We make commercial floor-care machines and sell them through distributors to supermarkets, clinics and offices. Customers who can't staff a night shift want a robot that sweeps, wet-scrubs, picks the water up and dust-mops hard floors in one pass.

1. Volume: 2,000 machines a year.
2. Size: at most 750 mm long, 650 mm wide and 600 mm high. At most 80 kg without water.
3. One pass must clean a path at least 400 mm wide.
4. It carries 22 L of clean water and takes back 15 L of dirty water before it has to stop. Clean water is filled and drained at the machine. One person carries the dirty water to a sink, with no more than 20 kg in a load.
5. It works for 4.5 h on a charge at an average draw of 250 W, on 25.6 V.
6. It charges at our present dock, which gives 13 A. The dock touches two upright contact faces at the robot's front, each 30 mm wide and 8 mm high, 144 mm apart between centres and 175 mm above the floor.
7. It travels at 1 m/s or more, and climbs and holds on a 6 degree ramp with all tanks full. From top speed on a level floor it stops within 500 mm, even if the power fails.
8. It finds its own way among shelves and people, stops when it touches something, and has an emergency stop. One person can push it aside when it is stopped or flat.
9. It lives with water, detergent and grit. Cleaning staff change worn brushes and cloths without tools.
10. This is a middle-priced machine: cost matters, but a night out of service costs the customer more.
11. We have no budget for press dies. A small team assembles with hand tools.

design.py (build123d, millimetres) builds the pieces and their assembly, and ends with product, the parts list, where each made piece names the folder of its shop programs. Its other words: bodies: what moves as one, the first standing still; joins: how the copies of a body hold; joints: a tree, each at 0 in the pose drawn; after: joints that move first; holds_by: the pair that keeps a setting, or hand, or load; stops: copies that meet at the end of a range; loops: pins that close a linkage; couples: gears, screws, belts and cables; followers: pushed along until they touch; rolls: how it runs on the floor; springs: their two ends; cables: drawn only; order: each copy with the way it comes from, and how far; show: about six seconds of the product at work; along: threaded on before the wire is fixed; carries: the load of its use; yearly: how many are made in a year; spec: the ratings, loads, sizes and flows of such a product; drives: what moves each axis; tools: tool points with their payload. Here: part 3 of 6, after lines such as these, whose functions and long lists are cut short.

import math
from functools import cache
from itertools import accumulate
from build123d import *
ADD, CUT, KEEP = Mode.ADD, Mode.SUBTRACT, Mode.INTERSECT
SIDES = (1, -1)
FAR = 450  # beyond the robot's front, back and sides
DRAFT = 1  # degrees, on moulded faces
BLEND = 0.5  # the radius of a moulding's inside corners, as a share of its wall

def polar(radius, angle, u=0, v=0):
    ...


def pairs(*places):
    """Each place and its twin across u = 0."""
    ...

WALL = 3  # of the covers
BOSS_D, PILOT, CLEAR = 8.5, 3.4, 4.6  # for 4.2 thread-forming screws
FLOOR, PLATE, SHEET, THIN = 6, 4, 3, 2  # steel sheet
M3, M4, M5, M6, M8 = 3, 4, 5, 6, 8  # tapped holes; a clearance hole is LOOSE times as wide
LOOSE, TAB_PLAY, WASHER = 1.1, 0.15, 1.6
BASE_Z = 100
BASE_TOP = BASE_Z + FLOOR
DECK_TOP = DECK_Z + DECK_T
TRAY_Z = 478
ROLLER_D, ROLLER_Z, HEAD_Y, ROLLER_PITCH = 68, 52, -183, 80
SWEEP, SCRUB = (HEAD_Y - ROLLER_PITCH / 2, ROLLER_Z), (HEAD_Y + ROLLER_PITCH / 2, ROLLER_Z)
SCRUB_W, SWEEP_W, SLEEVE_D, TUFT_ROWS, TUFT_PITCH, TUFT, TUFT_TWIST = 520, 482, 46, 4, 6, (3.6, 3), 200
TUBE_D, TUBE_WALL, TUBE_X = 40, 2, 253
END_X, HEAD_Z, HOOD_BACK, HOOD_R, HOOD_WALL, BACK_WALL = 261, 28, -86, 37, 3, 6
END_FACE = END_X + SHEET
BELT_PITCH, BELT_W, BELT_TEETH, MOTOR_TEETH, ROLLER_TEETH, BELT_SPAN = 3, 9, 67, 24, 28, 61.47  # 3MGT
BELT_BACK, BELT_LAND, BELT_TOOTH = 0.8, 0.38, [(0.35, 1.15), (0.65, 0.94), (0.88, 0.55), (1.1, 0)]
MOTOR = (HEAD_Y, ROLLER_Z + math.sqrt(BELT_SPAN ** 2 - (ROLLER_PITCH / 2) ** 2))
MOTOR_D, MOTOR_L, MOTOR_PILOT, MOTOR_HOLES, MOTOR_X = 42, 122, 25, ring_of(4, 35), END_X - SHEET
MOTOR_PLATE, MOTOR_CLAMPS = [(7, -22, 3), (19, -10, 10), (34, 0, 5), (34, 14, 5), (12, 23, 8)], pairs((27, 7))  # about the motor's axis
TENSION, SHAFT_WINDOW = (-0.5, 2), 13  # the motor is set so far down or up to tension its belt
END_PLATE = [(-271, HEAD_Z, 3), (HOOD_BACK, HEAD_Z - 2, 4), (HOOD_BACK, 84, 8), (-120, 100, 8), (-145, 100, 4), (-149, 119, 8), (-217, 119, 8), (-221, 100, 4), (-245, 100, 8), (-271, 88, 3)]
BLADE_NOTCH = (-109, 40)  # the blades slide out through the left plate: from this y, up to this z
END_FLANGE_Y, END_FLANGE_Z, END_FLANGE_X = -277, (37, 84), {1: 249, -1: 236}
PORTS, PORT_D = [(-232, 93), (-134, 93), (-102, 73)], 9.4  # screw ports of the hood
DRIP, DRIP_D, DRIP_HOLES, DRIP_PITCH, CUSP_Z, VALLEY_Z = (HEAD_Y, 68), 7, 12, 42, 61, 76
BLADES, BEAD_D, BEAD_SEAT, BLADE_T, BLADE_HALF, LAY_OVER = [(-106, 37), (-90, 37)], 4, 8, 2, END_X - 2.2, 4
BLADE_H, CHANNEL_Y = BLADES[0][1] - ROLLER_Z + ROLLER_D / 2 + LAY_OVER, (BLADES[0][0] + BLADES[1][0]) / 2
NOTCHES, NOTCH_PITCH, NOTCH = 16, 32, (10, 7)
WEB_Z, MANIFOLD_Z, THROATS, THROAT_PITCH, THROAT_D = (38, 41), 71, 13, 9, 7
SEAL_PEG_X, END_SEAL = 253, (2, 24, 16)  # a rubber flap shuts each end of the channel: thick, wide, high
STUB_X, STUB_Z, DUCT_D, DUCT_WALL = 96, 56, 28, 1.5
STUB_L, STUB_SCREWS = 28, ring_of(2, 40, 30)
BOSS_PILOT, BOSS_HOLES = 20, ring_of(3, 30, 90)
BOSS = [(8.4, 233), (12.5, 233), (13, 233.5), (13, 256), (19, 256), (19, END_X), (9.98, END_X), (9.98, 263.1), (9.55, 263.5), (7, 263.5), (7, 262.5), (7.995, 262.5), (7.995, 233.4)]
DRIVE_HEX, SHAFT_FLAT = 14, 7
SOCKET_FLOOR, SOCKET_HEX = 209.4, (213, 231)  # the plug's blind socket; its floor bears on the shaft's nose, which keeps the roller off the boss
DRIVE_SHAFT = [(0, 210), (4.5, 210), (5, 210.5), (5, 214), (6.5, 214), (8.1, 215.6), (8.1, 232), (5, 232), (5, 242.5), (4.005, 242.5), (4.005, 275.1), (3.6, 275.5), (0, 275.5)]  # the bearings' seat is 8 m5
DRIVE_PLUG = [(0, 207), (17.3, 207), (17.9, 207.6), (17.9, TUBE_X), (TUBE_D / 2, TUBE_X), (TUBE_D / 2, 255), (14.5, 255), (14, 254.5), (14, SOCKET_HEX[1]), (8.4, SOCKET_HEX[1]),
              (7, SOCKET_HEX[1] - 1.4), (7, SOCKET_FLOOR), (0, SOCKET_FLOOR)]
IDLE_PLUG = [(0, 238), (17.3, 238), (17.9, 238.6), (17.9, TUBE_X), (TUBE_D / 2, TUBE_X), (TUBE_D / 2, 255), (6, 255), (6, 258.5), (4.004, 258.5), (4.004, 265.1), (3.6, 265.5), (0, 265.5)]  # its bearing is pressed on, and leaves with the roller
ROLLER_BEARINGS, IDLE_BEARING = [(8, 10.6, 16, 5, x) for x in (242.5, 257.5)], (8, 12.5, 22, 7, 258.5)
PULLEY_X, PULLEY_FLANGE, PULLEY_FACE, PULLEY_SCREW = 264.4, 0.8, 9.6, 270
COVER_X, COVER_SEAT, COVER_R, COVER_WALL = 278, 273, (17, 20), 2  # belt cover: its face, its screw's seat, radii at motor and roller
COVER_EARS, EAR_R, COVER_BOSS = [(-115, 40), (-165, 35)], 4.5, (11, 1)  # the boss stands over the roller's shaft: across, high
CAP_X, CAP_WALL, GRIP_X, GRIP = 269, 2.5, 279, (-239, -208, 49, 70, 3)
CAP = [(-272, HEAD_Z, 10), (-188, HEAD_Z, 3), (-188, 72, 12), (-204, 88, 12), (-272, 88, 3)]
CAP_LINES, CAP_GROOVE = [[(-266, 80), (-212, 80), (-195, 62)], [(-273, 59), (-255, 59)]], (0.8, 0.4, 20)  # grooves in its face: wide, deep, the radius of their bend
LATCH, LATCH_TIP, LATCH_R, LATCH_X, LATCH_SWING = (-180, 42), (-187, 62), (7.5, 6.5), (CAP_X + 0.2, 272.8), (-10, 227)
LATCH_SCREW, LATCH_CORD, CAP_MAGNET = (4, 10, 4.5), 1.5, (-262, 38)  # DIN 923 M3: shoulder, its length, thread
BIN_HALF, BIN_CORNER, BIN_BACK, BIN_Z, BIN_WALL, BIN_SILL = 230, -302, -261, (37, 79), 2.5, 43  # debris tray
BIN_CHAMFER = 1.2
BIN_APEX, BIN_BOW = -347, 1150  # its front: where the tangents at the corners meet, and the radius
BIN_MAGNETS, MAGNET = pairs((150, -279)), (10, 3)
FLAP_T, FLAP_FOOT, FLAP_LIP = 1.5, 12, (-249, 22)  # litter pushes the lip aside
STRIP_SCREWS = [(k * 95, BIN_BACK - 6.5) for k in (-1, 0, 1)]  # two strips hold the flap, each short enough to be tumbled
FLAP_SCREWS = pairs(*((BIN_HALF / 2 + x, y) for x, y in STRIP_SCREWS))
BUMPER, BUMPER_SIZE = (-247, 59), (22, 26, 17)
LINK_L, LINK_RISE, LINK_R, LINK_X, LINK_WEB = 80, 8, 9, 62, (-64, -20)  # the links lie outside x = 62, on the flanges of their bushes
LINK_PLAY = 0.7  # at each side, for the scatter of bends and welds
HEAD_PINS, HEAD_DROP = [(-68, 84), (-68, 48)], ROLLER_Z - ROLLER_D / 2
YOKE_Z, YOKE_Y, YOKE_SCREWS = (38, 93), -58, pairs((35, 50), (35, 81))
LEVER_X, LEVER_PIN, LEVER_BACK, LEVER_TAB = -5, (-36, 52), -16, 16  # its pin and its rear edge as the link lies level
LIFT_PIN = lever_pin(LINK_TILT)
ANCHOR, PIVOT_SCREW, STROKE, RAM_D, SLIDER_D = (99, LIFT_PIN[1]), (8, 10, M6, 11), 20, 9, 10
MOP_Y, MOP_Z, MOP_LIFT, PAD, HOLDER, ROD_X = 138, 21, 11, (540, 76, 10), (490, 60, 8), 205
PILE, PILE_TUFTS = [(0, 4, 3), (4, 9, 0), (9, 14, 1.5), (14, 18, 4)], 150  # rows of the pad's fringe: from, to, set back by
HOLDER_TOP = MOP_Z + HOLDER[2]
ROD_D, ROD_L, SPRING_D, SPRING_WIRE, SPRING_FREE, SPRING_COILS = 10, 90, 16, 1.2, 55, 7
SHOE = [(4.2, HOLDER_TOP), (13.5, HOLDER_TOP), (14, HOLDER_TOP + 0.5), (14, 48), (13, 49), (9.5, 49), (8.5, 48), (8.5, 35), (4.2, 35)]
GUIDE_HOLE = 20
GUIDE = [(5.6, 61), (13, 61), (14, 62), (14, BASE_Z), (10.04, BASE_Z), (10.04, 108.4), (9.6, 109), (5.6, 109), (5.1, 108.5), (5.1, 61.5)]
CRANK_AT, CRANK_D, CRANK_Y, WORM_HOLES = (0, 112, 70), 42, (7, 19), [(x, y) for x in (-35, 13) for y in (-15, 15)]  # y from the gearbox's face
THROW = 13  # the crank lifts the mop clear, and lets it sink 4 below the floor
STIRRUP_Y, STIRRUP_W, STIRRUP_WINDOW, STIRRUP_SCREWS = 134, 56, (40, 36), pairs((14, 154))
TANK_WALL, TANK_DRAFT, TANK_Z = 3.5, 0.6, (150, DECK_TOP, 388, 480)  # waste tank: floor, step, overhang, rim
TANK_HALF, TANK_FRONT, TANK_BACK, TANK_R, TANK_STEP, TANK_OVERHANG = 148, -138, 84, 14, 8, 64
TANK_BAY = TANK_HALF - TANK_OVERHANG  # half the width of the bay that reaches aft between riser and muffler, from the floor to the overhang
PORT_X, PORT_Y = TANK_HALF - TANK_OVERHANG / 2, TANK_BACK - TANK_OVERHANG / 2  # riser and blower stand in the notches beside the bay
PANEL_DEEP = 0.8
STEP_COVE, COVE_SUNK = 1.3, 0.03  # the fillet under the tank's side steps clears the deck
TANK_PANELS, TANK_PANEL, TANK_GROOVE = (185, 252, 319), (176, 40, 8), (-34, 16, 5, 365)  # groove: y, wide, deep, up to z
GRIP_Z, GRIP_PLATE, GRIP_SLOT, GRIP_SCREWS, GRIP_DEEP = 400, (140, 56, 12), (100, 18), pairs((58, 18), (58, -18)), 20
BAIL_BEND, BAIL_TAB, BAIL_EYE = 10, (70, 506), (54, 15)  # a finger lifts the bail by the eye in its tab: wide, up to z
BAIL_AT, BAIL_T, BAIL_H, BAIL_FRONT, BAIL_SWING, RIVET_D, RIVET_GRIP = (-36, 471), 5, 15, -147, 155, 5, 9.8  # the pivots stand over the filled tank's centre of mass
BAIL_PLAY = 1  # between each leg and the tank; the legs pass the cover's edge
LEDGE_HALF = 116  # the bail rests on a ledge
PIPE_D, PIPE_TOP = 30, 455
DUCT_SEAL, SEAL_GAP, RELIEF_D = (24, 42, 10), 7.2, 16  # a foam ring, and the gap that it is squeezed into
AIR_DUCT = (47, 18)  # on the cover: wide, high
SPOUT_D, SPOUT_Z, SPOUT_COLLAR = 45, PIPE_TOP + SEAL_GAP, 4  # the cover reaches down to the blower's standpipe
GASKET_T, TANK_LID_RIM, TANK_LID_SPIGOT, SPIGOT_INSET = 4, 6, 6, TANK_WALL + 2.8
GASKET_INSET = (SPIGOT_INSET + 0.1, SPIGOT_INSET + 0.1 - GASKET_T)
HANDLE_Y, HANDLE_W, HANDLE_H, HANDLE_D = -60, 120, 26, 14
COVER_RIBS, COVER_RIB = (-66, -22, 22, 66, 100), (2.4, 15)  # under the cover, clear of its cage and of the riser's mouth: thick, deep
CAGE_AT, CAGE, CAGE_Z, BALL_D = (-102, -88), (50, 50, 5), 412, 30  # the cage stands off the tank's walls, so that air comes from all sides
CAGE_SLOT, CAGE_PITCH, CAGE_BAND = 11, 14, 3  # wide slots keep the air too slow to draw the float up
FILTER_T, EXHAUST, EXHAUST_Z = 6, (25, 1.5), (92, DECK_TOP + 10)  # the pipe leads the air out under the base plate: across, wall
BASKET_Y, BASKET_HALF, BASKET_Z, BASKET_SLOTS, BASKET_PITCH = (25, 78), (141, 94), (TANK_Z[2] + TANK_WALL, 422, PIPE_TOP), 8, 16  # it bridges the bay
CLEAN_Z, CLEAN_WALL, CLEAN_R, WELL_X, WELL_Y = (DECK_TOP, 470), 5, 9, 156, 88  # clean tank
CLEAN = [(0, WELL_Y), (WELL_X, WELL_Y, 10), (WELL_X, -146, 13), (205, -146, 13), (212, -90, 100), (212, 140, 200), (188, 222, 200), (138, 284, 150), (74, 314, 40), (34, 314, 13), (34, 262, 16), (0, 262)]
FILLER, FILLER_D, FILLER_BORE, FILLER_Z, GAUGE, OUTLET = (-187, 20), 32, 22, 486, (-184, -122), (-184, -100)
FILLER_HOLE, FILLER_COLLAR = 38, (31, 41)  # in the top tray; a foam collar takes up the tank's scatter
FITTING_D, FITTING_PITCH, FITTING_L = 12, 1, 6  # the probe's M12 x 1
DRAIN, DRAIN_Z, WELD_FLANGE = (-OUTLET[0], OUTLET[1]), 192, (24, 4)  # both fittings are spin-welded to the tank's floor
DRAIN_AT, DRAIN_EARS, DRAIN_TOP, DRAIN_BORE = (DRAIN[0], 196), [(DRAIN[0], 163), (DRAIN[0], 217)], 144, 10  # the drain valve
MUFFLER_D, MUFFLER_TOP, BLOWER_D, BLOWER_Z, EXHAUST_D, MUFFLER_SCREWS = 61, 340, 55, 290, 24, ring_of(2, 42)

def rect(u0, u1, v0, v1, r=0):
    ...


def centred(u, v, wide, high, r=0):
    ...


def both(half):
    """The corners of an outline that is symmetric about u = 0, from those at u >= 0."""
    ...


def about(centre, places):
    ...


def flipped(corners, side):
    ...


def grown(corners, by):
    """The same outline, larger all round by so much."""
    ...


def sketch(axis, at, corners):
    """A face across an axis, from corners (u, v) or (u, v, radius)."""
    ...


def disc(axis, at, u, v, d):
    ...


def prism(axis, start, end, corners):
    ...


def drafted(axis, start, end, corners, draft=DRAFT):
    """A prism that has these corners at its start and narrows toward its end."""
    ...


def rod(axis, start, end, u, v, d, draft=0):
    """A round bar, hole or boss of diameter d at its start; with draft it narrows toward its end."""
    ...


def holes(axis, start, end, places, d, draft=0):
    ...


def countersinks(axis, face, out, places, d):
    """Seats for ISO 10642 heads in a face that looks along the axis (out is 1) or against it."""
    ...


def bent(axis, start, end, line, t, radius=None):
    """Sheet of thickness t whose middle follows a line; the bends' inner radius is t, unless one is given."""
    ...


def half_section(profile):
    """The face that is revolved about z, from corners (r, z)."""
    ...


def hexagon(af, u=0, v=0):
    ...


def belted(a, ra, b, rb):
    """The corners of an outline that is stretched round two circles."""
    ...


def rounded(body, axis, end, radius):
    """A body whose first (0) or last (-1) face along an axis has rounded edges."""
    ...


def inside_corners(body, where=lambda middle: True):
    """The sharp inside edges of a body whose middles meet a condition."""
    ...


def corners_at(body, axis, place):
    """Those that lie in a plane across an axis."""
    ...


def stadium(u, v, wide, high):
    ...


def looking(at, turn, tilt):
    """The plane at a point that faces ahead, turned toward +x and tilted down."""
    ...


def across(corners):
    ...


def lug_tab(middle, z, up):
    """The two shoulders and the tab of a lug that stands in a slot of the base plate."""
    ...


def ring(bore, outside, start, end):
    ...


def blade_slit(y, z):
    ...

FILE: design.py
@cache
def hood_section():
    """Two arches, the drip channel between them, and the suction manifold behind them with a blade's seat at the foot of each wall."""
    outer, back = HOOD_R + HOOD_WALL, HOOD_BACK - BACK_WALL
    top, wall = ROLLER_Z + outer, SCRUB[0] + HOOD_R
    with BuildSketch(Plane.YZ) as section:
        with Locations(SWEEP, SCRUB):
            Circle(outer)
        Polygon((SCRUB[0], top), (SCRUB[0], ROLLER_Z), (wall, ROLLER_Z), (wall, WEB_Z[0]), (back, WEB_Z[0]), (back, BLADES[1][1]), (HOOD_BACK, BLADES[1][1]), (HOOD_BACK, top), align=None)
        Polygon(*[c[:2] for c in rect(wall + HOOD_WALL, back, WEB_Z[1], MANIFOLD_Z)], align=None, mode=CUT)
        Polygon((HEAD_Y - 10, CUSP_Z), (HEAD_Y + 10, CUSP_Z), (HEAD_Y + 10, VALLEY_Z), (HEAD_Y - 10, VALLEY_Z), align=None)
        with Locations(SWEEP, SCRUB):
            Circle(HOOD_R, mode=CUT)
        Polygon((-FAR, 0), (wall, 0), (wall, ROLLER_Z), (SCRUB[0], CUSP_Z), (SWEEP[0], CUSP_Z), (-FAR, 160), align=None, mode=CUT)
        with BuildSketch(mode=CUT):  # the hollow over the manifold
            Polygon((back, MANIFOLD_Z + HOOD_WALL), (back, top - HOOD_WALL), (SCRUB[0], top - HOOD_WALL), (SCRUB[0], MANIFOLD_Z + HOOD_WALL), align=None)
            with Locations(SCRUB):
                Circle(outer, mode=CUT)
            Polygon((SCRUB[0], 0), (SCRUB[0] + 22, 0), (SCRUB[0] + 22, top), (SCRUB[0], top), align=None, mode=CUT)
        for places, d in ((PORTS, PORT_D), (BLADES, BEAD_SEAT)):
            with Locations(*places):
                Circle(d / 2)
        for places, d in ((PORTS, 3.3), (BLADES, BEAD_D + 0.3), ([DRIP], DRIP_D)):
            with Locations(*places):
                Circle(d / 2, mode=CUT)
        for blade in BLADES:
            Polygon(*[c[:2] for c in blade_slit(*blade)], align=None, mode=CUT)
    return section.sketch.face()


def drip_holes():
    return [((k - (DRIP_HOLES - 1) / 2) * DRIP_PITCH, HEAD_Y) for k in range(DRIP_HOLES)]


def throats():
    """Those in the middle, and at each end the hole for a seal's peg."""
    return [((k - (THROATS - 1) / 2) * THROAT_PITCH, CHANNEL_Y) for k in range(THROATS)] + pairs((SEAL_PEG_X, CHANNEL_Y))


def hood_back_screws():
    return YOKE_SCREWS + [(STUB_X + u, STUB_Z - v) for u, v in STUB_SCREWS]


def make_hood():
    inner = HOOD_BACK - BACK_WALL - 0.1
    with BuildPart() as hood:
        extrude(hood_section(), amount=END_X, both=True)
        add([hole for side in SIDES for hole in holes("X", side * END_X, side * (END_X - 10), PORTS, M4)], mode=CUT)
        add([*holes("Z", CUSP_Z - 1, DRIP[1], drip_holes(), 1.5), rod("Z", DRIP[1], VALLEY_Z, 0, HEAD_Y, M5)], mode=CUT)
        add([rod("Y", inner, HOOD_BACK + 1, STUB_X, STUB_Z, DUCT_D), *holes("Y", inner, HOOD_BACK, hood_back_screws(), M4), *holes("Z", *WEB_Z, throats(), THROAT_D)], mode=CUT)
    return hood.part


def make_blade():
    """The rear blade: a rubber strip with a bead that slides into the hood."""
    with BuildPart() as blade:
        extrude(disc("X", 0, 0, 0, BEAD_D), amount=BLADE_HALF, both=True)
        extrude(sketch("X", 0, rect(-BLADE_T / 2, BLADE_T / 2, -BLADE_H, 0)), amount=BLADE_HALF, both=True)
    return blade.part


def make_front_blade():
    wide, high = NOTCH
    with BuildPart() as blade:
        add(make_blade())
        add([prism("Y", -BLADE_T, BLADE_T, centred((k - (NOTCHES - 1) / 2) * NOTCH_PITCH, -BLADE_H, wide, 2 * high, 2)) for k in range(NOTCHES)], mode=CUT)
    return blade.part


SEAL_TOP = BLADES[0][1] - BEAD_SEAT / 2


def make_end_seal():
    """Shuts an end of the squeegee's channel and keeps the blades in."""
    thick, wide, high = END_SEAL
    inner = SEAL_PEG_X - THROAT_D
    with BuildPart() as seal:
        add(drafted("Z", SEAL_TOP, SEAL_TOP - high, centred(END_X - thick / 2 - 0.1, CHANNEL_Y, thick, wide)))
        add(drafted("Z", SEAL_TOP, WEB_Z[0], rect(inner, END_X - 0.1, CHANNEL_Y - THROAT_D / 2 - 0.5, CHANNEL_Y + THROAT_D / 2 + 0.5)))
        add(rod("Z", WEB_Z[0], WEB_Z[1] + 2, SEAL_PEG_X, CHANNEL_Y, THROAT_D + 1.2, 2 * DRAFT))
    return seal.part


def make_channel_plug():
    """Shuts an end of the drip channel."""
    with BuildPart() as plug:
        add(rod("Z", 0, -8, 0, 0, DRIP_D + 1, 2 * DRAFT))
    return plug.part


def stub_bore():
    return rod("Z", -BACK_WALL, STUB_L, 0, 0, DUCT_D - 2 * DUCT_WALL - 1, 0.6)


def make_suction_stub():
    """A hose tail on a flange, about the middle of its seat."""
    with BuildPart() as stub:
        add([prism("Z", 0, SHEET, belted((0, 0), DUCT_D / 2 + 3, screw, 5.5)) for screw in STUB_SCREWS])
        add([rod("Z", 0, -BACK_WALL, 0, 0, DUCT_D - 0.1, 0.6), rod("Z", SHEET, STUB_L, 0, 0, DUCT_D + 0.4, 0.6)])
        add([stub_bore(), *holes("Z", 0, SHEET, STUB_SCREWS, 4.5)], mode=CUT)
    return stub.part


def twin(place, side):
    """The drives are alike: that of the right end is the left one, turned half round."""
    return place if side > 0 else (2 * HEAD_Y - place[0], place[1])


COVER_SCREW = ((MOTOR[0] + SCRUB[0]) / 2, (MOTOR[1] + SCRUB[1]) / 2)
BOSS_SCREWS = about(SCRUB, BOSS_HOLES)


def tension_slot(place, wide):
    y, z = place
    return rect(y - wide / 2, y + wide / 2, z + TENSION[0] - wide / 2, z + TENSION[1] + wide / 2, wide / 2 - 0.001)


def end_plate(side):
    start, end, middle, y = side * END_X, side * END_FACE, END_X + SHEET / 2, END_FLANGE_Y + SHEET / 2
    sunk = [twin(place, side) for place in BOSS_SCREWS]
    with BuildPart() as plate:
        extrude(sketch("X", min(start, end), END_PLATE), amount=SHEET)
        add(bent("Z", *END_FLANGE_Z, flipped([(middle, y + 4 * SHEET), (middle, y), (END_FLANGE_X[side], y)], side), SHEET))
        for places, d in (([SWEEP], ROLLER_D + 2), ([SCRUB], BOSS_PILOT), (BOSS_SCREWS, 3.4), ([COVER_SCREW, *COVER_EARS, LATCH], M3)):
            add(holes("X", start, end, [twin(place, side) for place in places], d), mode=CUT)
        add([*countersinks("X", end, side, sunk, M3), *holes("X", start, end, PORTS, 4.5)], mode=CUT)
        slots = [tension_slot(MOTOR, SHAFT_WINDOW), *(tension_slot(place, 4.5) for place in about(MOTOR, MOTOR_CLAMPS)), grown(centred(*SILL_TAB, 2 * SHEET, SHEET), TAB_PLAY)]
        add([prism("X", start, end, slot) for slot in slots], mode=CUT)
        if side > 0:
            add(prism("X", start, end, rect(BLADE_NOTCH[0], 0, 0, BLADE_NOTCH[1], 2)), mode=CUT)
        else:
            add(rod("Y", END_FLANGE_Y, END_FLANGE_Y + SHEET, *BUMPER, M3), mode=CUT)
    return plate.part


def make_left_end_plate():
    return end_plate(1)


def make_right_end_plate():
    return end_plate(-1)


SILL_Z = BIN_Z[0] - SHEET
SILL_TAB, STRIP_Z = (BIN_BACK - SHEET, SILL_Z + SHEET / 2), SILL_Z - FLAP_T - THIN


def make_sill():
    """Carries the debris tray and the flap."""
    with BuildPart() as sill:
        extrude(sketch("Z", SILL_Z, both([(BIN_HALF - 40, BIN_CORNER + 2, 10), (BIN_HALF, END_FLANGE_Y, 6), (END_X, END_FLANGE_Y), (END_X, BIN_BACK)])), amount=SHEET)
        add(prism("X", 0.5 - END_FACE, END_FACE - 0.5, centred(*SILL_TAB, 2 * SHEET, SHEET)))
        add(holes("Z", SILL_Z, BIN_Z[0], FLAP_SCREWS, M3), mode=CUT)
    return sill.part


def make_flap():
    """Litter bends its lip and passes under it."""
    (y, z), foot, face = FLAP_LIP, SILL_Z - FLAP_T, BIN_BACK + 0.3
    section = [(BIN_BACK - FLAP_FOOT, SILL_Z), (BIN_BACK - FLAP_FOOT, foot), (face, foot), (y, z), (y + 1, z + 1), (face + 2.6, foot), (face + 1.8, BIN_SILL + 0.5), (face + 0.2, BIN_SILL + 0.5), (face, SILL_Z)]
    with BuildPart() as flap:
        extrude(sketch("X", 0, section), amount=BIN_HALF, both=True)
        add(holes("Z", foot, SILL_Z, FLAP_SCREWS, 3.4), mode=CUT)
    return flap.part


def make_flap_strip():
    with BuildPart() as strip:
        extrude(sketch("Z", STRIP_Z, centred(*STRIP_SCREWS[1], BIN_HALF - 1, FLAP_FOOT - 1, 2)), amount=THIN)
        add([*holes("Z", STRIP_Z, SILL_Z, STRIP_SCREWS, 3.4), *countersinks("Z", STRIP_Z, -1, STRIP_SCREWS, M3)], mode=CUT)
    return strip.part


def bin_plan(z, inset):
    """The debris tray's outline at a height: a bowed front and three straight sides."""
    return sketch("Z", z, grown(both([(BIN_HALF, BIN_BACK, 6), (BIN_HALF, BIN_CORNER, 6), (0, BIN_APEX, BIN_BOW)]), -inset))


def bin_room(depth):
    lean = (BIN_Z[1] - BIN_Z[0]) * math.tan(math.radians(DRAFT))
    with BuildPart() as room:
        loft([bin_plan(BIN_Z[0] + depth, depth + lean), bin_plan(BIN_Z[1], depth)], ruled=True)
    return room.solid()


def bin_mouth():
    return prism("Y", BIN_BACK - 5, BIN_BACK + 5, both([(BIN_HALF - 12, BIN_SILL, 4), (BIN_HALF - 10, BIN_Z[1] + 1)]))


def magnet_pockets():
    return holes("Z", BIN_Z[0], BIN_Z[0] + MAGNET[1] + 0.05, BIN_MAGNETS, MAGNET[0] + 0.1)


def make_debris_tray():
    wide, high = MAGNET
    with BuildPart() as tray:
        add(bin_room(0))
        chamfer(tray.faces().sort_by(Axis.Z)[-1].edges(), BIN_CHAMFER)
        add([rounded(bin_room(BIN_WALL), "Z", 0, BLEND * BIN_WALL), bin_mouth()], mode=CUT)
        add(holes("Z", BIN_Z[0] + 1, BIN_Z[0] + high + 1.6, BIN_MAGNETS, wide + 4, 3 * DRAFT))
        fillet(corners_at(tray.part, "Z", BIN_Z[0] + BIN_WALL), BLEND * BIN_WALL)
        add(magnet_pockets(), mode=CUT)
    return tray.part


def make_tray_lid():
    with BuildPart() as lid:
        extrude(bin_plan(BIN_Z[1], BIN_CHAMFER), amount=THIN)
    return lid.part


def make_bumper():
    wide, high, deep = BUMPER_SIZE
    with BuildPart() as bumper:
        extrude(sketch("Y", END_FLANGE_Y - deep, centred(*BUMPER, wide, high, 3)), amount=deep)
        add([rod("Y", END_FLANGE_Y - deep, END_FLANGE_Y, *BUMPER, 3.4), *countersinks("Y", END_FLANGE_Y - deep, -1, [BUMPER], M3)], mode=CUT)
    return bumper.part


def cover_room(depth):
    """All that lies under the belt cover's skin, depth into its wall."""
    with BuildPart() as room:
        add(drafted("X", END_FACE, COVER_X - depth, belted(MOTOR, COVER_R[0] - depth, SCRUB, COVER_R[1] - depth)))
        fillet(room.faces().sort_by(Axis.X)[-1].edges(), 3.5 - depth)
    return room.solid()


def cover_screw_holes():
    return [rod("X", COVER_SEAT, COVER_X, *COVER_SCREW, 6.2, -DRAFT), *holes("X", END_FACE, COVER_SEAT, [COVER_SCREW, *COVER_EARS], 3.3, -0.6)]


def make_belt_cover():
    with BuildPart() as cover:
        add([cover_room(0), *(prism("X", END_FACE, END_FACE + COVER_WALL, belted(SCRUB, 8, ear, EAR_R)) for ear in COVER_EARS)])
        add(rod("X", COVER_X, COVER_X + COVER_BOSS[1], *SCRUB, COVER_BOSS[0], 20))
        add([cover_room(COVER_WALL), rod("X", COVER_X - COVER_WALL, COVER_X - COVER_WALL + COVER_BOSS[1], *SCRUB, COVER_BOSS[0] - COVER_WALL, 20)], mode=CUT)
        add([rod("X", END_FACE, COVER_SEAT, *COVER_SCREW, 7, -DRAFT), rod("X", COVER_SEAT - COVER_WALL, COVER_X - 1, *COVER_SCREW, 10, -DRAFT)])
        add(cover_screw_holes(), mode=CUT)
    return cover.part


def cap_room(depth):
    with BuildPart() as room:
        for start, end, corners, draft in ((END_FACE, CAP_X, CAP, DRAFT), (CAP_X - CAP_WALL, GRIP_X, rect(*GRIP), 3 * DRAFT)):
            body = drafted("X", start, end - depth, [(y, z, max(r, 0.8 * depth)) for y, z, r in grown(corners, -depth)], draft)
            add(rounded(body, "X", -1, BLEND * depth) if depth else body)
        if not depth:
            fillet(room.faces().sort_by(Axis.X)[-1].edges(), 2)
            fillet(corners_at(room.part, "X", CAP_X), BLEND * CAP_WALL)
    return room.solid()


def cap_feet(*rings):
    """The rings that stand on the cap's floor, with their feet rounded where the grip's hollow leaves them room."""
    floor = CAP_X - CAP_WALL
    with BuildPart() as feet:
        add([*rings, prism("X", floor, GRIP_X, grown(CAP, ROLLER_D))])
        fillet(corners_at(feet.part, "X", floor).sort_by(SortBy.LENGTH)[1:], BLEND * CAP_WALL)
        add(prism("X", END_FACE, floor, CAP), mode=KEEP)
        add(prism("X", END_FACE, floor, grown(rect(*GRIP), 0.3 - CAP_WALL)), mode=CUT)
    return feet.part


def make_roller_cap():
    _, _, outside, wide, x = IDLE_BEARING
    spigot = rod("X", END_X, CAP_X, *SWEEP, ROLLER_D + 1.5, -DRAFT).cut(rod("X", END_X, CAP_X, *SWEEP, ROLLER_D - 2.5, DRAFT))
    housing = rod("X", x, GRIP_X, *SWEEP, outside + 4.6, -DRAFT).cut(rod("X", x, x + wide, *SWEEP, outside + 0.2), rod("X", x, GRIP_X, *SWEEP, outside - 1.6, DRAFT))
    within = cap_room(CAP_WALL / 2).fuse(drafted("X", END_FACE, x, grown(CAP, -0.2)))
    with BuildPart() as cap:
        add(cap_room(0))
        add(cap_room(CAP_WALL), mode=CUT)
        add([*(part for rings in (spigot, housing, cap_feet(spigot, housing)) for part in rings.intersect(within).solids()), rod("X", END_FACE, CAP_X - 1, *CAP_MAGNET, 15.5, -DRAFT)])
        add(rod("X", END_FACE, END_FACE + MAGNET[1] + 0.05, *CAP_MAGNET, MAGNET[0] + 0.1), mode=CUT)
        add([bent("X", CAP_X - CAP_GROOVE[1], CAP_X, line, CAP_GROOVE[0], CAP_GROOVE[2]) for line in CAP_LINES], mode=CUT)
    return cap.part


def latch_hole():
    return rod("X", END_FACE, LATCH_X[1], *LATCH, LATCH_SCREW[0] + 0.2, -0.6)


def make_latch():
    """Turned down, it lets the roller's cap off; an O-ring under its screw's head keeps it where it is set."""
    (under, face), (hub, tip) = LATCH_X, LATCH_R
    along = math.degrees(math.atan2(LATCH_TIP[1] - LATCH[1], LATCH_TIP[0] - LATCH[0]))
    arm = [(*polar(tip, along + side * 90, *LATCH_TIP), 1) for side in (-1, 1)] + belted(LATCH, hub, LATCH_TIP, tip)[2:]
    with BuildPart() as latch:
        extrude(sketch("X", under, arm), amount=face - under)
        add(rod("X", under, END_FACE, *LATCH, 9, DRAFT))
        add(latch_hole(), mode=CUT)
    return latch.part


# the roller drives, each about its own axis
def make_bearing_boss():
    with BuildPart() as boss:
        revolve(half_section(BOSS))
        add(holes("Z", BOSS[3][1], END_X, BOSS_HOLES, M3), mode=CUT)
    return boss.part


def flat_off(start, end):
    """What leaves a flat on an 8 mm shaft."""
    return prism("Z", start, end, rect(-9, 4 - SHAFT_FLAT, -5, 5))


def make_drive_shaft():
    with BuildPart() as shaft:
        revolve(half_section(DRIVE_SHAFT))
        add(prism("Z", 0, FAR, hexagon(DRIVE_HEX)), mode=KEEP)
        add(flat_off(END_FACE, COVER_X), mode=CUT)
    return shaft.part

def make_drive_plug():
    with BuildPart() as plug:
        revolve(half_section(DRIVE_PLUG))
        add(prism("Z", *SOCKET_HEX, hexagon(DRIVE_HEX + 0.2)), mode=CUT)
    return plug.part


def make_idle_plug():
    with BuildPart() as plug:
        revolve(half_section(IDLE_PLUG))
    return plug.part


def make_roller_tube():
    return ring(TUBE_D - 2 * TUBE_WALL, TUBE_D, -TUBE_X, TUBE_X)


def make_scrub_sleeve():
    return ring(TUBE_D + 0.1, ROLLER_D, -SCRUB_W / 2, SCRUB_W / 2)


def make_sweep_sleeve():
    long, wide = TUFT
    count = int(SWEEP_W / TUFT_PITCH) + 1
    tuft = prism("Z", -long / 2, long / 2, rect(SLEEVE_D / 2 - 1, ROLLER_D / 2 - 0.1, -wide / 2, wide / 2))
    with BuildPart() as sleeve:
        add(ring(TUBE_D + 0.1, SLEEVE_D, -SWEEP_W / 2 - 2, SWEEP_W / 2 + 2))
        add([tuft.moved(Location((0, 0, (k - (count - 1) / 2) * TUFT_PITCH), (0, 0, row * 360 / TUFT_ROWS + TUFT_TWIST * k / count))) for row in range(TUFT_ROWS) for k in range(count)])
    return sleeve.part


def make_roller_motor():
    start, pilot = MOTOR_X - MOTOR_L, MOTOR_PILOT / 2 - 0.02
    with BuildPart() as motor:
        revolve(half_section([(0, start), (MOTOR_D / 2, start, 2), (MOTOR_D / 2, MOTOR_X), (pilot, MOTOR_X), (pilot, MOTOR_X + 2), (4.05, MOTOR_X + 2), (4.05, MOTOR_X - 15), (0, MOTOR_X - 15)]))
        add(holes("Z", MOTOR_X - 8, MOTOR_X, MOTOR_HOLES, M3), mode=CUT)
    return motor.part


def make_motor_plate():
    """Two screws clamp it to the end plate's inside, through slots."""
    with BuildPart() as plate:
        extrude(sketch("Z", MOTOR_X, both(MOTOR_PLATE)), amount=SHEET)
        for places, d in (([(0, 0)], MOTOR_PILOT), (MOTOR_HOLES, 3.4), (MOTOR_CLAMPS, M4)):
            add(holes("Z", MOTOR_X, END_X, places, d), mode=CUT)
        add(countersinks("Z", END_X, 1, MOTOR_HOLES, M3), mode=CUT)
    return plate.part


def make_motor_shaft():
    with BuildPart() as shaft:
        add(rod("Z", MOTOR_X - 15, DRIVE_SHAFT[-1][1], 0, 0, 8))
        add(flat_off(END_FACE, COVER_X), mode=CUT)
    return shaft.part


def pitch_radius(teeth):
    return teeth * BELT_PITCH / (2 * math.pi)


BELT_SLANT = math.degrees(math.asin((pitch_radius(MOTOR_TEETH) - pitch_radius(ROLLER_TEETH)) / BELT_SPAN))
BELT_RUN = BELT_SPAN * math.cos(math.radians(BELT_SLANT))
BELT_WAY = math.degrees(math.atan2(SCRUB[1] - MOTOR[1], SCRUB[0] - MOTOR[0]))


def on_belt(s, out):
    """The point that lies s along the belt's pitch line from where it leaves the motor's pulley, and out from it."""
    angle = BELT_WAY + 90 - BELT_SLANT
    for centre, r, wrap in ((SCRUB, pitch_radius(ROLLER_TEETH), 180 - 2 * BELT_SLANT), (MOTOR, pitch_radius(MOTOR_TEETH), 180 + 2 * BELT_SLANT)):
        s -= BELT_RUN
        if s < 0:
            return polar(s, angle - 90, *polar(r + out, angle, *centre))
        if math.degrees(s / r) < wrap or centre is MOTOR:
            return polar(r + out, angle - math.degrees(s / r), *centre)
        s, angle = s - r * math.radians(wrap), angle - wrap


def tooth(play=0):
    return [(side * (u + play), -BELT_LAND - depth - play) for side, row in ((-1, BELT_TOOTH[::-1]), (1, BELT_TOOTH)) for u, depth in row]


def make_belt():
    start = PULLEY_X + PULLEY_FLANGE + (PULLEY_FACE - BELT_W) / 2
    with BuildPart() as belt:
        extrude(sketch("X", start, belted(MOTOR, pitch_radius(MOTOR_TEETH) + BELT_BACK, SCRUB, pitch_radius(ROLLER_TEETH) + BELT_BACK)), amount=BELT_W)
        extrude(sketch("X", start, [on_belt((k + 0.5) * BELT_PITCH + u, out) for k in range(BELT_TEETH) for u, out in tooth()]), amount=BELT_W, mode=CUT)
    return belt.part


def make_pulley(teeth, lead, hub, flanged):
    """A pulley with a D-bore and a set screw; its grooves take the belt, which has run so far when it comes onto it."""
    r, end = pitch_radius(teeth), PULLEY_X + PULLEY_FACE + PULLEY_FLANGE
    rim = [polar(r + out, BELT_WAY + 90 - BELT_SLANT - math.degrees(((k + 0.5) * BELT_PITCH + u - lead) / r)) for k in range(teeth) for u, out in tooth(0.02)]
    with BuildPart() as pulley:
        extrude(sketch("Z", PULLEY_X, rim), amount=end - PULLEY_X)
        add([*(rod("Z", x, x + PULLEY_FLANGE, 0, 0, 2 * round(r + 1.2)) for x in (PULLEY_X, end) if flanged), rod("Z", hub, PULLEY_X, 0, 0, 10.5)])
        add([rod("Z", END_X, COVER_X, 0, 0, 8.04).cut(flat_off(END_FACE, COVER_X)), rod("X", -r, 0, 0, PULLEY_SCREW, M3)], mode=CUT)
    return pulley.part


def make_nipple():
    with BuildPart() as nipple:
        revolve(half_section([(1.2, -4), (M5 / 2, -4), (M5 / 2, 0), (3.5, 0), (3.5, 4), (2.2, 4), (2.2, 10), (2.7, 10), (2, 13), (1.2, 13)]))
        add(prism("Z", 0, 4, hexagon(8)).cut(rod("Z", 0, 4, 0, 0, 2.4)))
    return nipple.part


# ---------------------------------------------------------------- head lift: the actuator pulls a parallelogram up; let down, the head floats on its brushes
def make_yoke():
    x, y = LINK_X - SHEET / 2, HOOD_BACK + SHEET / 2
    with BuildPart() as yoke:
        add(bent("Z", *YOKE_Z, both([(x, YOKE_Y), (x, y)]), SHEET))
        add([*holes("X", -LINK_X, LINK_X, HEAD_PINS, M6 + 0.2), *holes("Y", HOOD_BACK, HOOD_BACK + SHEET, YOKE_SCREWS, 4.5)], mode=CUT)
    return yoke.part


def make_lift_link():
    """Two arms and their web, about the frame's pin, lying level."""
    x, z = LINK_X + LINK_PLAY + 1 + SHEET / 2, -LINK_R - 1.5 * SHEET
    with BuildPart() as link:
        add(bent("Y", *LINK_WEB, both([(x, 0), (x, z)]), SHEET))
        for side in SIDES:
            extrude(sketch("X", side * x - SHEET / 2, rect(-LINK_L - LINK_R, LINK_R, -LINK_R, LINK_R, LINK_R - 0.5)), amount=SHEET)
        add(holes("X", -FAR, FAR, [(0, 0), (-LINK_L, 0)], 10), mode=CUT)
    return link.part


def make_lift_rocker():
    with BuildPart() as rocker:
        add(make_lift_link())
        add(prism("Z", -FAR, 0, grown(centred(LEVER_X - PLATE / 2, sum(LINK_WEB) / 2, PLATE, LEVER_TAB), TAB_PLAY)), mode=CUT)
    return rocker.part


def make_lift_lever():
    """Its rear edge meets the end of the base plate's slot when the head is pushed up."""
    (y, z), foot = LEVER_PIN, -LINK_R - SHEET
    corners = [(LINK_WEB[0] + 2, foot), *lug_tab(sum(LINK_WEB) / 2, foot, 0.5 - SHEET), (LINK_WEB[1] - 2, foot), (LEVER_BACK, 4, 8), (LEVER_BACK, 36, 8), (y + 6, z + 8, 7), (y - 8, z + 8, 7),
               (y - 8, 10, 10), (LINK_WEB[0] + 2, foot + 5, 3)]
    with BuildPart() as lever:
        extrude(sketch("X", LEVER_X - PLATE, corners), amount=PLATE)
        add(rod("X", LEVER_X - PLATE, LEVER_X, y, z, M6 + 0.2), mode=CUT)
    return lever.part


def make_link_bush():
    with BuildPart() as bush:
        revolve(half_section([(4.04, 0), (7.5, 0), (7.5, 1), (5.04, 1), (5.04, 7), (4.7, 7.5), (4.04, 7.5)]))
    return bush.part


def make_actuator_case():
    """About its rear eye; the rod leaves toward -y."""
    with BuildPart() as case:
        add([prism("X", -4.8, 4.8, rect(-12, 7.5, -7.5, 7.5, 3)), prism("Y", -34, -10, rect(-14, 40, -14, 14, 8)), rod("Y", -34, -86, 0, 0, 20), rod("Y", -34, -80, 26, 0, 26)])
        add([rod("X", -5, 5, 0, 0, 8.06), rod("Y", -36, -86, 0, 0, RAM_D + 0.1)], mode=CUT)
    return case.part


def make_actuator_rod():
    """The lever's pin hangs in the front end of its slotted eye, and leaves it when the brushes stand on the floor."""
    pin, r = LIFT_PIN[0] - ANCHOR[0], SLIDER_D / 2 + 0.05
    slot = rect(pin - r, pin + STROKE + r, -r, r, r - 0.001)
    with BuildPart() as part:
        add([rod("Y", -38, pin + STROKE + r + 2.5, 0, 0, RAM_D), prism("X", -4.8, 4.8, grown(slot, 4))])
        add(prism("X", -7, 7, slot), mode=CUT)
    return part.part


# ---------------------------------------------------------------- mop: springs press it down, a crank lifts it
def make_mop_pad():
    """Chenille on a backing; its pile stands up round the holder."""
    wide, long, high = PAD
    with BuildPart() as pad:
        for row, (low, top, back) in enumerate(PILE):
            edge = sketch("Z", MOP_Z - high + low, grown(centred(0, MOP_Y, wide, long, 28), -back - 2)).outer_wire()
            steps = [k / (2 * PILE_TUFTS) for k in range(2 * PILE_TUFTS)]
            fringe = [edge @ t + Vector(0, 0, 1).cross(edge % t) * 2 * SIDES[(k + row) % 2] for k, t in enumerate(steps)]
            extrude(sketch("Z", MOP_Z - high + low, [(p.X, p.Y) for p in fringe]), amount=top - low)
        extrude(sketch("Z", MOP_Z, centred(0, MOP_Y, HOLDER[0] + 1, HOLDER[1] + 1)), amount=high, mode=CUT)
    return pad.part


def make_mop_holder():
    wide, long, high = HOLDER
    with BuildPart() as holder:
        extrude(sketch("X", 0, centred(MOP_Y, MOP_Z + high / 2, long, high)), amount=wide / 2, both=True)
        add([*holes("Z", MOP_Z, HOLDER_TOP, pairs((ROD_X, MOP_Y)), M8), *holes("Z", MOP_Z, HOLDER_TOP, STIRRUP_SCREWS, M4)], mode=CUT)
    return holder.part


def make_mop_shoe():
    with BuildPart() as shoe:
        revolve(half_section(SHOE))
    return shoe.part


def make_mop_guide():
    with BuildPart() as guide:
        revolve(half_section(GUIDE))
    return guide.part


def make_guide_ring():
    """A push-on retaining ring."""
    r = GUIDE_HOLE / 2
    with BuildPart() as washer:
        revolve(half_section([(r, 1.4), (r + 4, 0), (r + 8, 0), (r + 8, 0.4), (r + 4, 0.4), (r, 1.8)]))
    return washer.part


def make_mop_spring():
    return ring(SPRING_D - 2 * SPRING_WIRE, SPRING_D, 0, GUIDE[0][1] - SHOE[-1][1])


def make_stirrup():
    """The crank's pin lifts it by the top of its window."""
    (wide, high), top, y, z = STIRRUP_WINDOW, CRANK_AT[2] + THROW - MOP_LIFT + PIVOT_SCREW[0] / 2, STIRRUP_Y + SHEET / 2, HOLDER_TOP + SHEET / 2
    with BuildPart() as stirrup:
        add(bent("X", -STIRRUP_W / 2, STIRRUP_W / 2, [(y, top + 8), (y, z), (STIRRUP_SCREWS[0][1] + 8, z)], SHEET))
        add([prism("Y", STIRRUP_Y, STIRRUP_Y + SHEET, rect(-wide / 2, wide / 2, top - high, top, 2)), *holes("Z", HOLDER_TOP, HOLDER_TOP + SHEET, STIRRUP_SCREWS, 4.5)], mode=CUT)
    return stirrup.part


def make_crank():
    """About the worm gear's shaft."""
    start, end = CRANK_Y
    with BuildPart() as crank:
        add(rod("Z", start, end, 0, 0, CRANK_D))
        chamfer(crank.edges().filter_by(GeomType.CIRCLE), 0.5)
        add([rod("Z", start, end, 0, 0, 8.02), rod("Z", start, end, THROW, 0, M6), rod("X", -CRANK_D, 0, 0, start + 4.5, M4)], mode=CUT)
    return crank.part


def make_worm_gearbox():
    with BuildPart() as box:
        extrude(sketch("Z", -33, rect(-40, 18, -20, 20, 3)), amount=33)
        add([rod("Z", 0, 1, 0, 0, 13), rod("X", -40, -92, 0, -16.5, 31.5)])
        add([rod("Z", -33, 1, 0, 0, 8.1), *holes("Z", -8, 0, WORM_HOLES, M4)], mode=CUT)
    return box.part


def make_worm_shaft():
    with BuildPart() as shaft:
        add(rod("Z", -33, 15, 0, 0, 8))
        add(flat_off(3, 15), mode=CUT)
    return shaft.part


# ---------------------------------------------------------------- waste tank
def tank_plan(z, inset=0, step=0, notched=False):
    """Under the overhang both rear corners are notched, round riser and muffler."""
    half, notch = TANK_HALF - step, TANK_BACK - TANK_OVERHANG
    rear = [(half, notch, TANK_R), (TANK_BAY, notch, TANK_OVERHANG / 2), (TANK_BAY, TANK_BACK, TANK_R)] if notched else [(half, TANK_BACK, TANK_R)]
    return grown([(-half, TANK_FRONT, TANK_R), (half, TANK_FRONT, TANK_R), *both(rear)], -inset - (TANK_Z[-1] - z) * math.tan(math.radians(TANK_DRAFT)))


def tank_face(z):
    return tank_plan(z)[0][1]


def tank_grooves(depth):
    y, wide, deep, top = TANK_GROOVE
    return [drafted("Z", DECK_TOP - 1, top + depth, grown(flipped(centred(TANK_HALF + 3.5, y, 3 * deep + 5, wide, 3), side), depth), TANK_DRAFT / 1.1) for side in SIDES]


def tank_room(depth):
    """All that lies within the waste tank's skin, depth into its wall."""
    levels = [z + depth for z in TANK_Z[:-1]] + [TANK_Z[-1]]
    with BuildPart() as room:
        for low, high, step, notched in zip(levels, levels[1:], (TANK_STEP, 0, 0), (True, True, False)):
            add(drafted("Z", high, low, tank_plan(high, depth, step, notched), TANK_DRAFT))
        add(tank_grooves(depth), mode=CUT)
    return room.solid()


def front_slab(out, into):
    """What lies between two planes along the tank's sloping front."""
    return across([(tank_face(z) + by, z) for by, ends in ((-out, (0, 600)), (into, (600, 0))) for z in ends])


def standpipes(depth):
    return holes("Z", TANK_Z[2] + (0 if depth else 1), PIPE_TOP, pairs((PORT_X, PORT_Y)), PIPE_D + 1.6 - 2 * depth, TANK_DRAFT)


def grip_openings():
    end = tank_face(GRIP_Z) + TANK_WALL + 1
    return [prism("Y", -160, end, about((0, GRIP_Z), grip_window())), *holes("Y", -160, end, about((0, GRIP_Z), GRIP_SCREWS), 3.3)]


def inner_cove(z, notched):
    """The fillet on a floor of the tank at that height."""
    room = drafted("Z", z + 10, z - COVE_SUNK, tank_plan(z + 10, TANK_WALL - COVE_SUNK, 0, notched), TANK_DRAFT)
    return prism("Z", z - 1, z + 3, tank_plan(z, TANK_WALL - 1, 0, notched)).cut(rounded(room, "Z", 0, BLEND * TANK_WALL))


def outer_cove(z, step, notched, radius):
    """The fillet under a step of the tank."""
    low, high = z - 2, z + 1
    with BuildPart() as cove:
        add([prism("Z", low, high, tank_plan(low, COVE_SUNK, step, True)), prism("Z", z + COVE_SUNK, high, tank_plan(z, -TANK_STEP))])
        fillet(inside_corners(cove.part), radius)
        add(prism("Z", low, high, tank_plan(z, 0.5, 0, notched)), mode=KEEP)
        add(prism("Z", low, high, tank_plan(z, 1, step, True)), mode=CUT)
    return cove.part


def tank_coves():
    back, side, bay = TANK_BACK - TANK_OVERHANG - TANK_WALL, TANK_HALF - TANK_STEP - TANK_WALL - 2, TANK_BAY - TANK_WALL
    shelf = [(bay, FAR), (bay, PORT_Y), (PORT_X, back), (FAR, back), (FAR, FAR)]  # the floor over a notch
    with BuildPart() as coves:
        add([outer_cove(DECK_TOP, TANK_STEP, True, STEP_COVE), outer_cove(TANK_Z[2], 0, False, BLEND * TANK_WALL)])
        add(inner_cove(DECK_TOP + TANK_WALL, True).cut(prism("Z", 0, FAR, rect(-side, side, -FAR, FAR))).solids())
        add([inner_cove(TANK_Z[2] + TANK_WALL, False) & prism("Z", 0, FAR, flipped(shelf, hand)) for hand in SIDES])
        add(tank_grooves(1), mode=CUT)
    return coves.solids()


def tank_moulding():
    panels = [centred(0, z, *TANK_PANEL) for z in TANK_PANELS] + [grown(centred(0, GRIP_Z, *GRIP_PLATE), 5)]
    ledge = BAIL_AT[1] - BAIL_H / 2
    with BuildPart() as tank:
        add(tank_room(0))
        add(rounded(tank_room(TANK_WALL), "Z", 0, BLEND * TANK_WALL), mode=CUT)
        add([*standpipes(0), drafted("Y", tank_face(ledge) + 1, BAIL_FRONT + 1, rect(-LEDGE_HALF, LEDGE_HALF, ledge - TANK_WALL, ledge))])
        fillet(inside_corners(tank.part, lambda middle: DECK_TOP + 20 < middle.Z < TANK_GROOVE[3] - 20), BLEND * TANK_WALL)  # beside the grooves
        fillet(inside_corners(tank.part, lambda middle: abs(middle.X) < 1 and middle.Z > PIPE_TOP), BLEND * TANK_WALL)  # along the ledge
        fillet(inside_corners(tank.part, lambda middle: abs(middle.Y - PORT_Y) < 1), BLEND * TANK_WALL)  # round the standpipes
        add(tank_coves())
        add([*standpipes(TANK_WALL), *(prism("Y", -160, -120, panel) & front_slab(1, PANEL_DEEP) for panel in panels)], mode=CUT)
        add(grip_openings(), mode=CUT)
    return tank.part


def make_waste_tank():
    with BuildPart() as tank:
        add(tank_moulding())
        add([rod("X", side * (TANK_HALF - 4), side * FAR, *BAIL_AT, RIVET_D) for side in SIDES], mode=CUT)
    return tank.part


GRIP_PLANE = looking((0, tank_face(GRIP_Z) + PANEL_DEEP, GRIP_Z), 0, TANK_DRAFT)


def grip_pocket(depth):
    return drafted("Z", TANK_WALL, -GRIP_DEEP - depth, grown(stadium(0, 0, *GRIP_SLOT), depth), 2 * DRAFT)


def grip_window():
    return grown(stadium(0, 0, *GRIP_SLOT), TANK_WALL + 0.2)


def make_grip_gasket():
    with BuildPart() as gasket:
        extrude(sketch("Z", 0, centred(0, 0, *GRIP_PLATE)), amount=THIN)
        add([prism("Z", 0, THIN, grip_window()), *holes("Z", 0, THIN, GRIP_SCREWS, M3 + 0.1)], mode=CUT)
    return gasket.part


def make_tank_grip():
    """A finger pocket on a plate, about the middle of its seat."""
    with BuildPart() as grip:
        add(drafted("Z", TANK_WALL, 0, centred(0, 0, *GRIP_PLATE)))
        add(grip_pocket(TANK_WALL - 0.4))
        add([grip_pocket(0), *holes("Z", 0, TANK_WALL, GRIP_SCREWS, 3.3)], mode=CUT)
    return grip.part


def make_bail():
    (y, z), x, half, (wide, top) = BAIL_AT, TANK_HALF + BAIL_PLAY + BAIL_T / 2, BAIL_H / 2, BAIL_TAB
    with BuildPart() as bail:
        add(bent("Z", z - half, z + half, both([(x, y + BAIL_H), (x, BAIL_FRONT + BAIL_T / 2)]), BAIL_T, BAIL_BEND))
        add(across([(-FAR, z - half), (y + half + 1, z - half, half - 1), (y + half + 1, z + half, half - 1), (-FAR, z + half)]), mode=KEEP)
        add(prism("Y", BAIL_FRONT, BAIL_FRONT + BAIL_T, [(-wide / 2, z), (wide / 2, z), (wide / 2, top, 10), (-wide / 2, top, 10)]))
        add([rod("X", -FAR, FAR, *BAIL_AT, RIVET_D + 0.2), prism("Y", BAIL_FRONT, BAIL_FRONT + BAIL_T, stadium(0, top - BAIL_T - BAIL_EYE[1] / 2, *BAIL_EYE))], mode=CUT)
    return bail.part


LID_SEAT, RELIEF = TANK_Z[-1], ((CAGE_AT[0] - PORT_X) / 2, (CAGE_AT[1] + PORT_Y) / 2)
DUCT_FLOOR = LID_SEAT + TANK_WALL
DUCT_ROOF = DUCT_FLOOR + AIR_DUCT[1]


def make_tank_gasket():
    """Foam round the cover's spigot; the tank's wall squeezes it by a good quarter."""
    with BuildPart() as gasket:
        extrude(sketch("Z", LID_SEAT, tank_plan(LID_SEAT, GASKET_INSET[1])), amount=-GASKET_T)
        extrude(sketch("Z", LID_SEAT, tank_plan(LID_SEAT, GASKET_INSET[0])), amount=-GASKET_T, mode=CUT)
    return gasket.part


def handle_screws():
    return pairs((HANDLE_W / 2 - HANDLE_D / 2, HANDLE_Y))


def cover_ribs():
    """They span the short way, and rise to the spigot at both ends."""
    (thick, deep), front, back = COVER_RIB, TANK_FRONT + SPIGOT_INSET + 1, TANK_BACK - SPIGOT_INSET - 1
    ends, foot = LID_SEAT - TANK_LID_SPIGOT + 1, LID_SEAT - deep
    belly = across([(front, LID_SEAT), (front, ends), (front + 2 * deep, foot), (back - 2 * deep, foot), (back, ends), (back, LID_SEAT)])
    return [drafted("Z", LID_SEAT, foot, rect(x - thick / 2, x + thick / 2, front, back)) & belly for x in COVER_RIBS]


def spout_room(depth):
    return rod("Z", DUCT_FLOOR, SPOUT_Z + depth, -PORT_X, PORT_Y, SPOUT_D - 2 * depth, TANK_DRAFT)


def make_tank_cover():
    """The hole over the cage is the float's seat, well above the level at which the tank sensor stops the work."""
    rim, top = TANK_Z[-1], LID_SEAT + TANK_WALL
    with BuildPart() as cover:
        add(drafted("Z", LID_SEAT, top + TANK_LID_RIM, tank_plan(rim, -0.5)))
        add(drafted("Z", top, top + TANK_LID_RIM, tank_plan(rim, 1.8), -DRAFT), mode=CUT)
        add(drafted("Z", LID_SEAT, LID_SEAT - TANK_LID_SPIGOT, tank_plan(rim, SPIGOT_INSET)).cut(drafted("Z", LID_SEAT, LID_SEAT - TANK_LID_SPIGOT, tank_plan(rim, SPIGOT_INSET + 1.8), -DRAFT)))
        add(cover_ribs())
        add(rod("Z", LID_SEAT, SPOUT_Z - SPOUT_COLLAR, -PORT_X, PORT_Y, SPOUT_D, TANK_DRAFT))
        add(rod("Z", SPOUT_Z, SPOUT_Z - SPOUT_COLLAR, -PORT_X, PORT_Y, DUCT_SEAL[1] - 0.4, -TANK_DRAFT), mode=CUT)  # this collar grips the foam ring
        add(rounded(spout_room(WALL), "Z", 0, BLEND * WALL), mode=CUT)
        add([*holes("Z", LID_SEAT, top, handle_screws(), CLEAR), *holes("Z", SPOUT_Z, top, [CAGE_AT, (-PORT_X, PORT_Y)], EXHAUST_D)], mode=CUT)
    return cover.part


def make_relief_valve():
    """Lets air into the duct, so that a blocked hose can't draw the tank in and the blower is cooled when the float shuts."""
    r = RELIEF_D / 2
    with BuildPart() as valve:
        revolve(half_section([(0, 5), (r + 3, 5, 2), (r + 3, 0), (r + 0.3, 0), (r + 0.3, -THIN), (r + 1, -THIN), (r - 1, -THIN - 3), (r - 2, -THIN - 3), (r - 2, 3), (0, 3)]))
    return valve.part


def make_tank_handle():
    foot = LID_SEAT + TANK_WALL
    with BuildPart() as handle:
        add(drafted("Z", foot + HANDLE_H - 4, foot + HANDLE_H, centred(0, HANDLE_Y, HANDLE_W, HANDLE_D, HANDLE_D / 2 - 0.5), 2 * DRAFT))
        add(holes("Z", foot + HANDLE_H - 4, foot, handle_screws(), BOSS_D + 0.6, 0.6))
        add(holes("Z", foot, foot + HANDLE_H - 3, handle_screws(), PILOT, 0.55), mode=CUT)
    return handle.part


def duct_room(depth):
    r = AIR_DUCT[0] / 2 - depth
    return drafted("Z", DUCT_FLOOR, DUCT_ROOF - depth, belted(CAGE_AT, r, (-PORT_X, PORT_Y), r))


def make_air_duct():
    """Welded onto the cover: it leads the air from the float's seat to the spout over the blower's standpipe."""
    with BuildPart() as duct:
        add(duct_room(0))
        add([rounded(duct_room(THIN), "Z", -1, BLEND * THIN), rod("Z", DUCT_FLOOR, DUCT_ROOF, *RELIEF, RELIEF_D)], mode=CUT)
    return duct.part


def cage_room(depth):
    return drafted("Z", LID_SEAT, CAGE_Z + depth, grown(centred(*CAGE_AT, *CAGE), -depth))


def cage_slots():
    x, y = CAGE_AT
    slots = [(side * CAGE[0] / 2, k * CAGE_PITCH, 4 * THIN, CAGE_SLOT) for side in SIDES for k in (-1, 0, 1)]
    return [prism("Z", CAGE_Z + THIN, LID_SEAT - CAGE_BAND, centred(x + u, y + v, a, b)) for u, v, a, b in slots + [(v, u, b, a) for u, v, a, b in slots]]


def make_float_cage():
    with BuildPart() as cage:
        add(cage_room(0))
        add([cage_room(THIN), *cage_slots()], mode=CUT)
    return cage.part


def make_air_filter():
    """A washable sock of open-cell foam that is stretched over the float cage."""
    with BuildPart() as sock:
        add(cage_room(-FILTER_T))
        add(cage_room(0.3), mode=CUT)
    return sock.part


def make_float_ball():
    with BuildPart() as ball:
        Sphere(BALL_D / 2)
    return ball.part


def basket_room(depth):
    (wing, well), (floor, step, top), (front, back) = BASKET_HALF, BASKET_Z, BASKET_Y
    lean = (top - step - depth) * math.tan(math.radians(DRAFT))
    with BuildPart() as room:
        add(drafted("Z", top, step + depth, grown(rect(-wing, wing, front, back, 8), -depth)))
        add(drafted("Z", step + depth, floor + depth, grown(rect(-well, well, front, back, 8), -depth - lean)))
    return room.solid()


def basket_slots():
    (floor, _, top), front = BASKET_Z, BASKET_Y[0]
    return [prism("Y", front - 1, front + 5, centred((k - (BASKET_SLOTS - 1) / 2) * BASKET_PITCH, (floor + top) / 2 - 3, 3, top - floor - 20, 1.4)) for k in range(BASKET_SLOTS)]

def make_basket():
    with BuildPart() as basket:
        add(basket_room(0))
        add([basket_room(THIN), *basket_slots(), *holes("Z", *BASKET_Z[1:], pairs((PORT_X, PORT_Y)), PIPE_D + 1.6)], mode=CUT)
    return basket.part


# ---------------------------------------------------------------- clean tank, air and water
@cache
def clean_room(depth):
    """A horseshoe round the waste tank, drafted both ways from its middle, depth into its wall."""
    (low, high), corners = CLEAN_Z, grown(both(CLEAN[1:-1]), -depth)
    with BuildPart() as room:
        add([drafted("Z", (low + high) / 2, end, corners) for end in (low + depth, high - depth)])
        ends = room.faces().sort_by(Axis.Z)
        fillet([*ends[0].edges(), *ends[-1].edges()], CLEAN_R - depth)
        add(rod("Z", high - CLEAN_R, FILLER_Z - depth, *FILLER, FILLER_D - 2 * depth, DRAFT))
    return room.solid()


def make_clean_tank():
    low, high = CLEAN_Z
    with BuildPart() as tank:
        add(clean_room(0))
        add([clean_room(CLEAN_WALL), rod("Z", high - CLEAN_WALL - 1, high - 1, *FILLER, FILLER_BORE + 5, 45)], mode=CUT)
        add([rod("Z", high - CLEAN_R, FILLER_Z, *FILLER, FILLER_BORE), rod("Z", high - CLEAN_R, high, *GAUGE, FITTING_D), *holes("Z", low, low + CLEAN_R, [OUTLET, DRAIN], FITTING_D)], mode=CUT)
    return tank.part


def make_filler_cap():
    r = FILLER_BORE / 2 + 0.5
    with BuildPart() as cap:
        revolve(half_section([(0, 3), (FILLER_D / 2 + 1.5, 3, 1), (FILLER_D / 2 + 1.5, 0), (r, 0), (r, -6), (r - 1.4, -8), (r - 2.6, -8), (r - 2.8, 0), (0, 0)]))
        add(rod("Z", 0, 3, 0, 0, 1.5), mode=CUT)  # vent
    return cap.part


def make_filler_collar():
    return ring(*FILLER_COLLAR, CLEAN_Z[1], TRAY_Z + WALL)


def make_level_probe():
    with BuildPart() as probe:
        revolve(half_section([(0, 5), (11, 5), (11, 0), (FITTING_D / 2, 0), (FITTING_D / 2, -FITTING_L), (4, -8), (4, -240), (0, -240)]))
    return probe.part


def weld_boss():
    """The pilot and the flange of a fitting, as corners (r, z) about its seat under the tank."""
    (flange, thick), pilot = WELD_FLANGE, FITTING_D / 2 - 0.02
    return [(pilot, CLEAN_WALL), (pilot, 0), (flange / 2, 0), (flange / 2, -thick)]


def make_tank_outlet():
    """A strainer with a hose tail."""
    with BuildPart() as outlet:
        revolve(half_section([(0, 30), (5, 30), (5, 8), *weld_boss(), (4, -WELD_FLANGE[1]), (4, -8), (2.2, -8), (2.2, -18), (1.4, -18), (1.4, 28), (0, 28)]))
    return outlet.part


def make_drain_elbow():
    z = DRAIN_Z - CLEAN_Z[0]
    with BuildPart() as elbow:
        revolve(half_section([(0, CLEAN_WALL), *weld_boss(), (FITTING_D / 2, -WELD_FLANGE[1]), (FITTING_D / 2, z - FITTING_D / 2), (0, z - FITTING_D / 2)]))
        add(rod("Y", 0, 22, 0, z, DRAIN_BORE + 0.5))
        add([rod("Z", z - DRAIN_BORE / 2, CLEAN_WALL, 0, 0, DRAIN_BORE - 1), rod("Y", 0, 22, 0, z, DRAIN_BORE - 2)], mode=CUT)
    return elbow.part


def make_drain_valve():
    """Opened from the screen over a floor drain, it empties the clean tank through the base plate."""
    x, y = DRAIN_AT
    with BuildPart() as valve:
        add([prism("Z", BASE_TOP, DRAIN_TOP - 12, rect(x - 14, x + 14, y - 24, y + 12, 6)), prism("Z", BASE_TOP, BASE_TOP + SHEET, belted(DRAIN_EARS[0], 6, DRAIN_EARS[1], 6))])
        add([rod("Z", BASE_TOP, DRAIN_TOP, x, y, DRAIN_BORE + 0.5), rod("Z", BASE_Z - 10, BASE_TOP, x, y, DRAIN_BORE + 3)])
        add([*holes("Z", BASE_TOP, BASE_TOP + SHEET, DRAIN_EARS, 4.5), rod("Z", DRAIN_TOP - 16, DRAIN_TOP, x, y, DRAIN_BORE - 2), rod("Z", BASE_Z - 10, BASE_TOP + 8, x, y, DRAIN_BORE)], mode=CUT)
    return valve.part
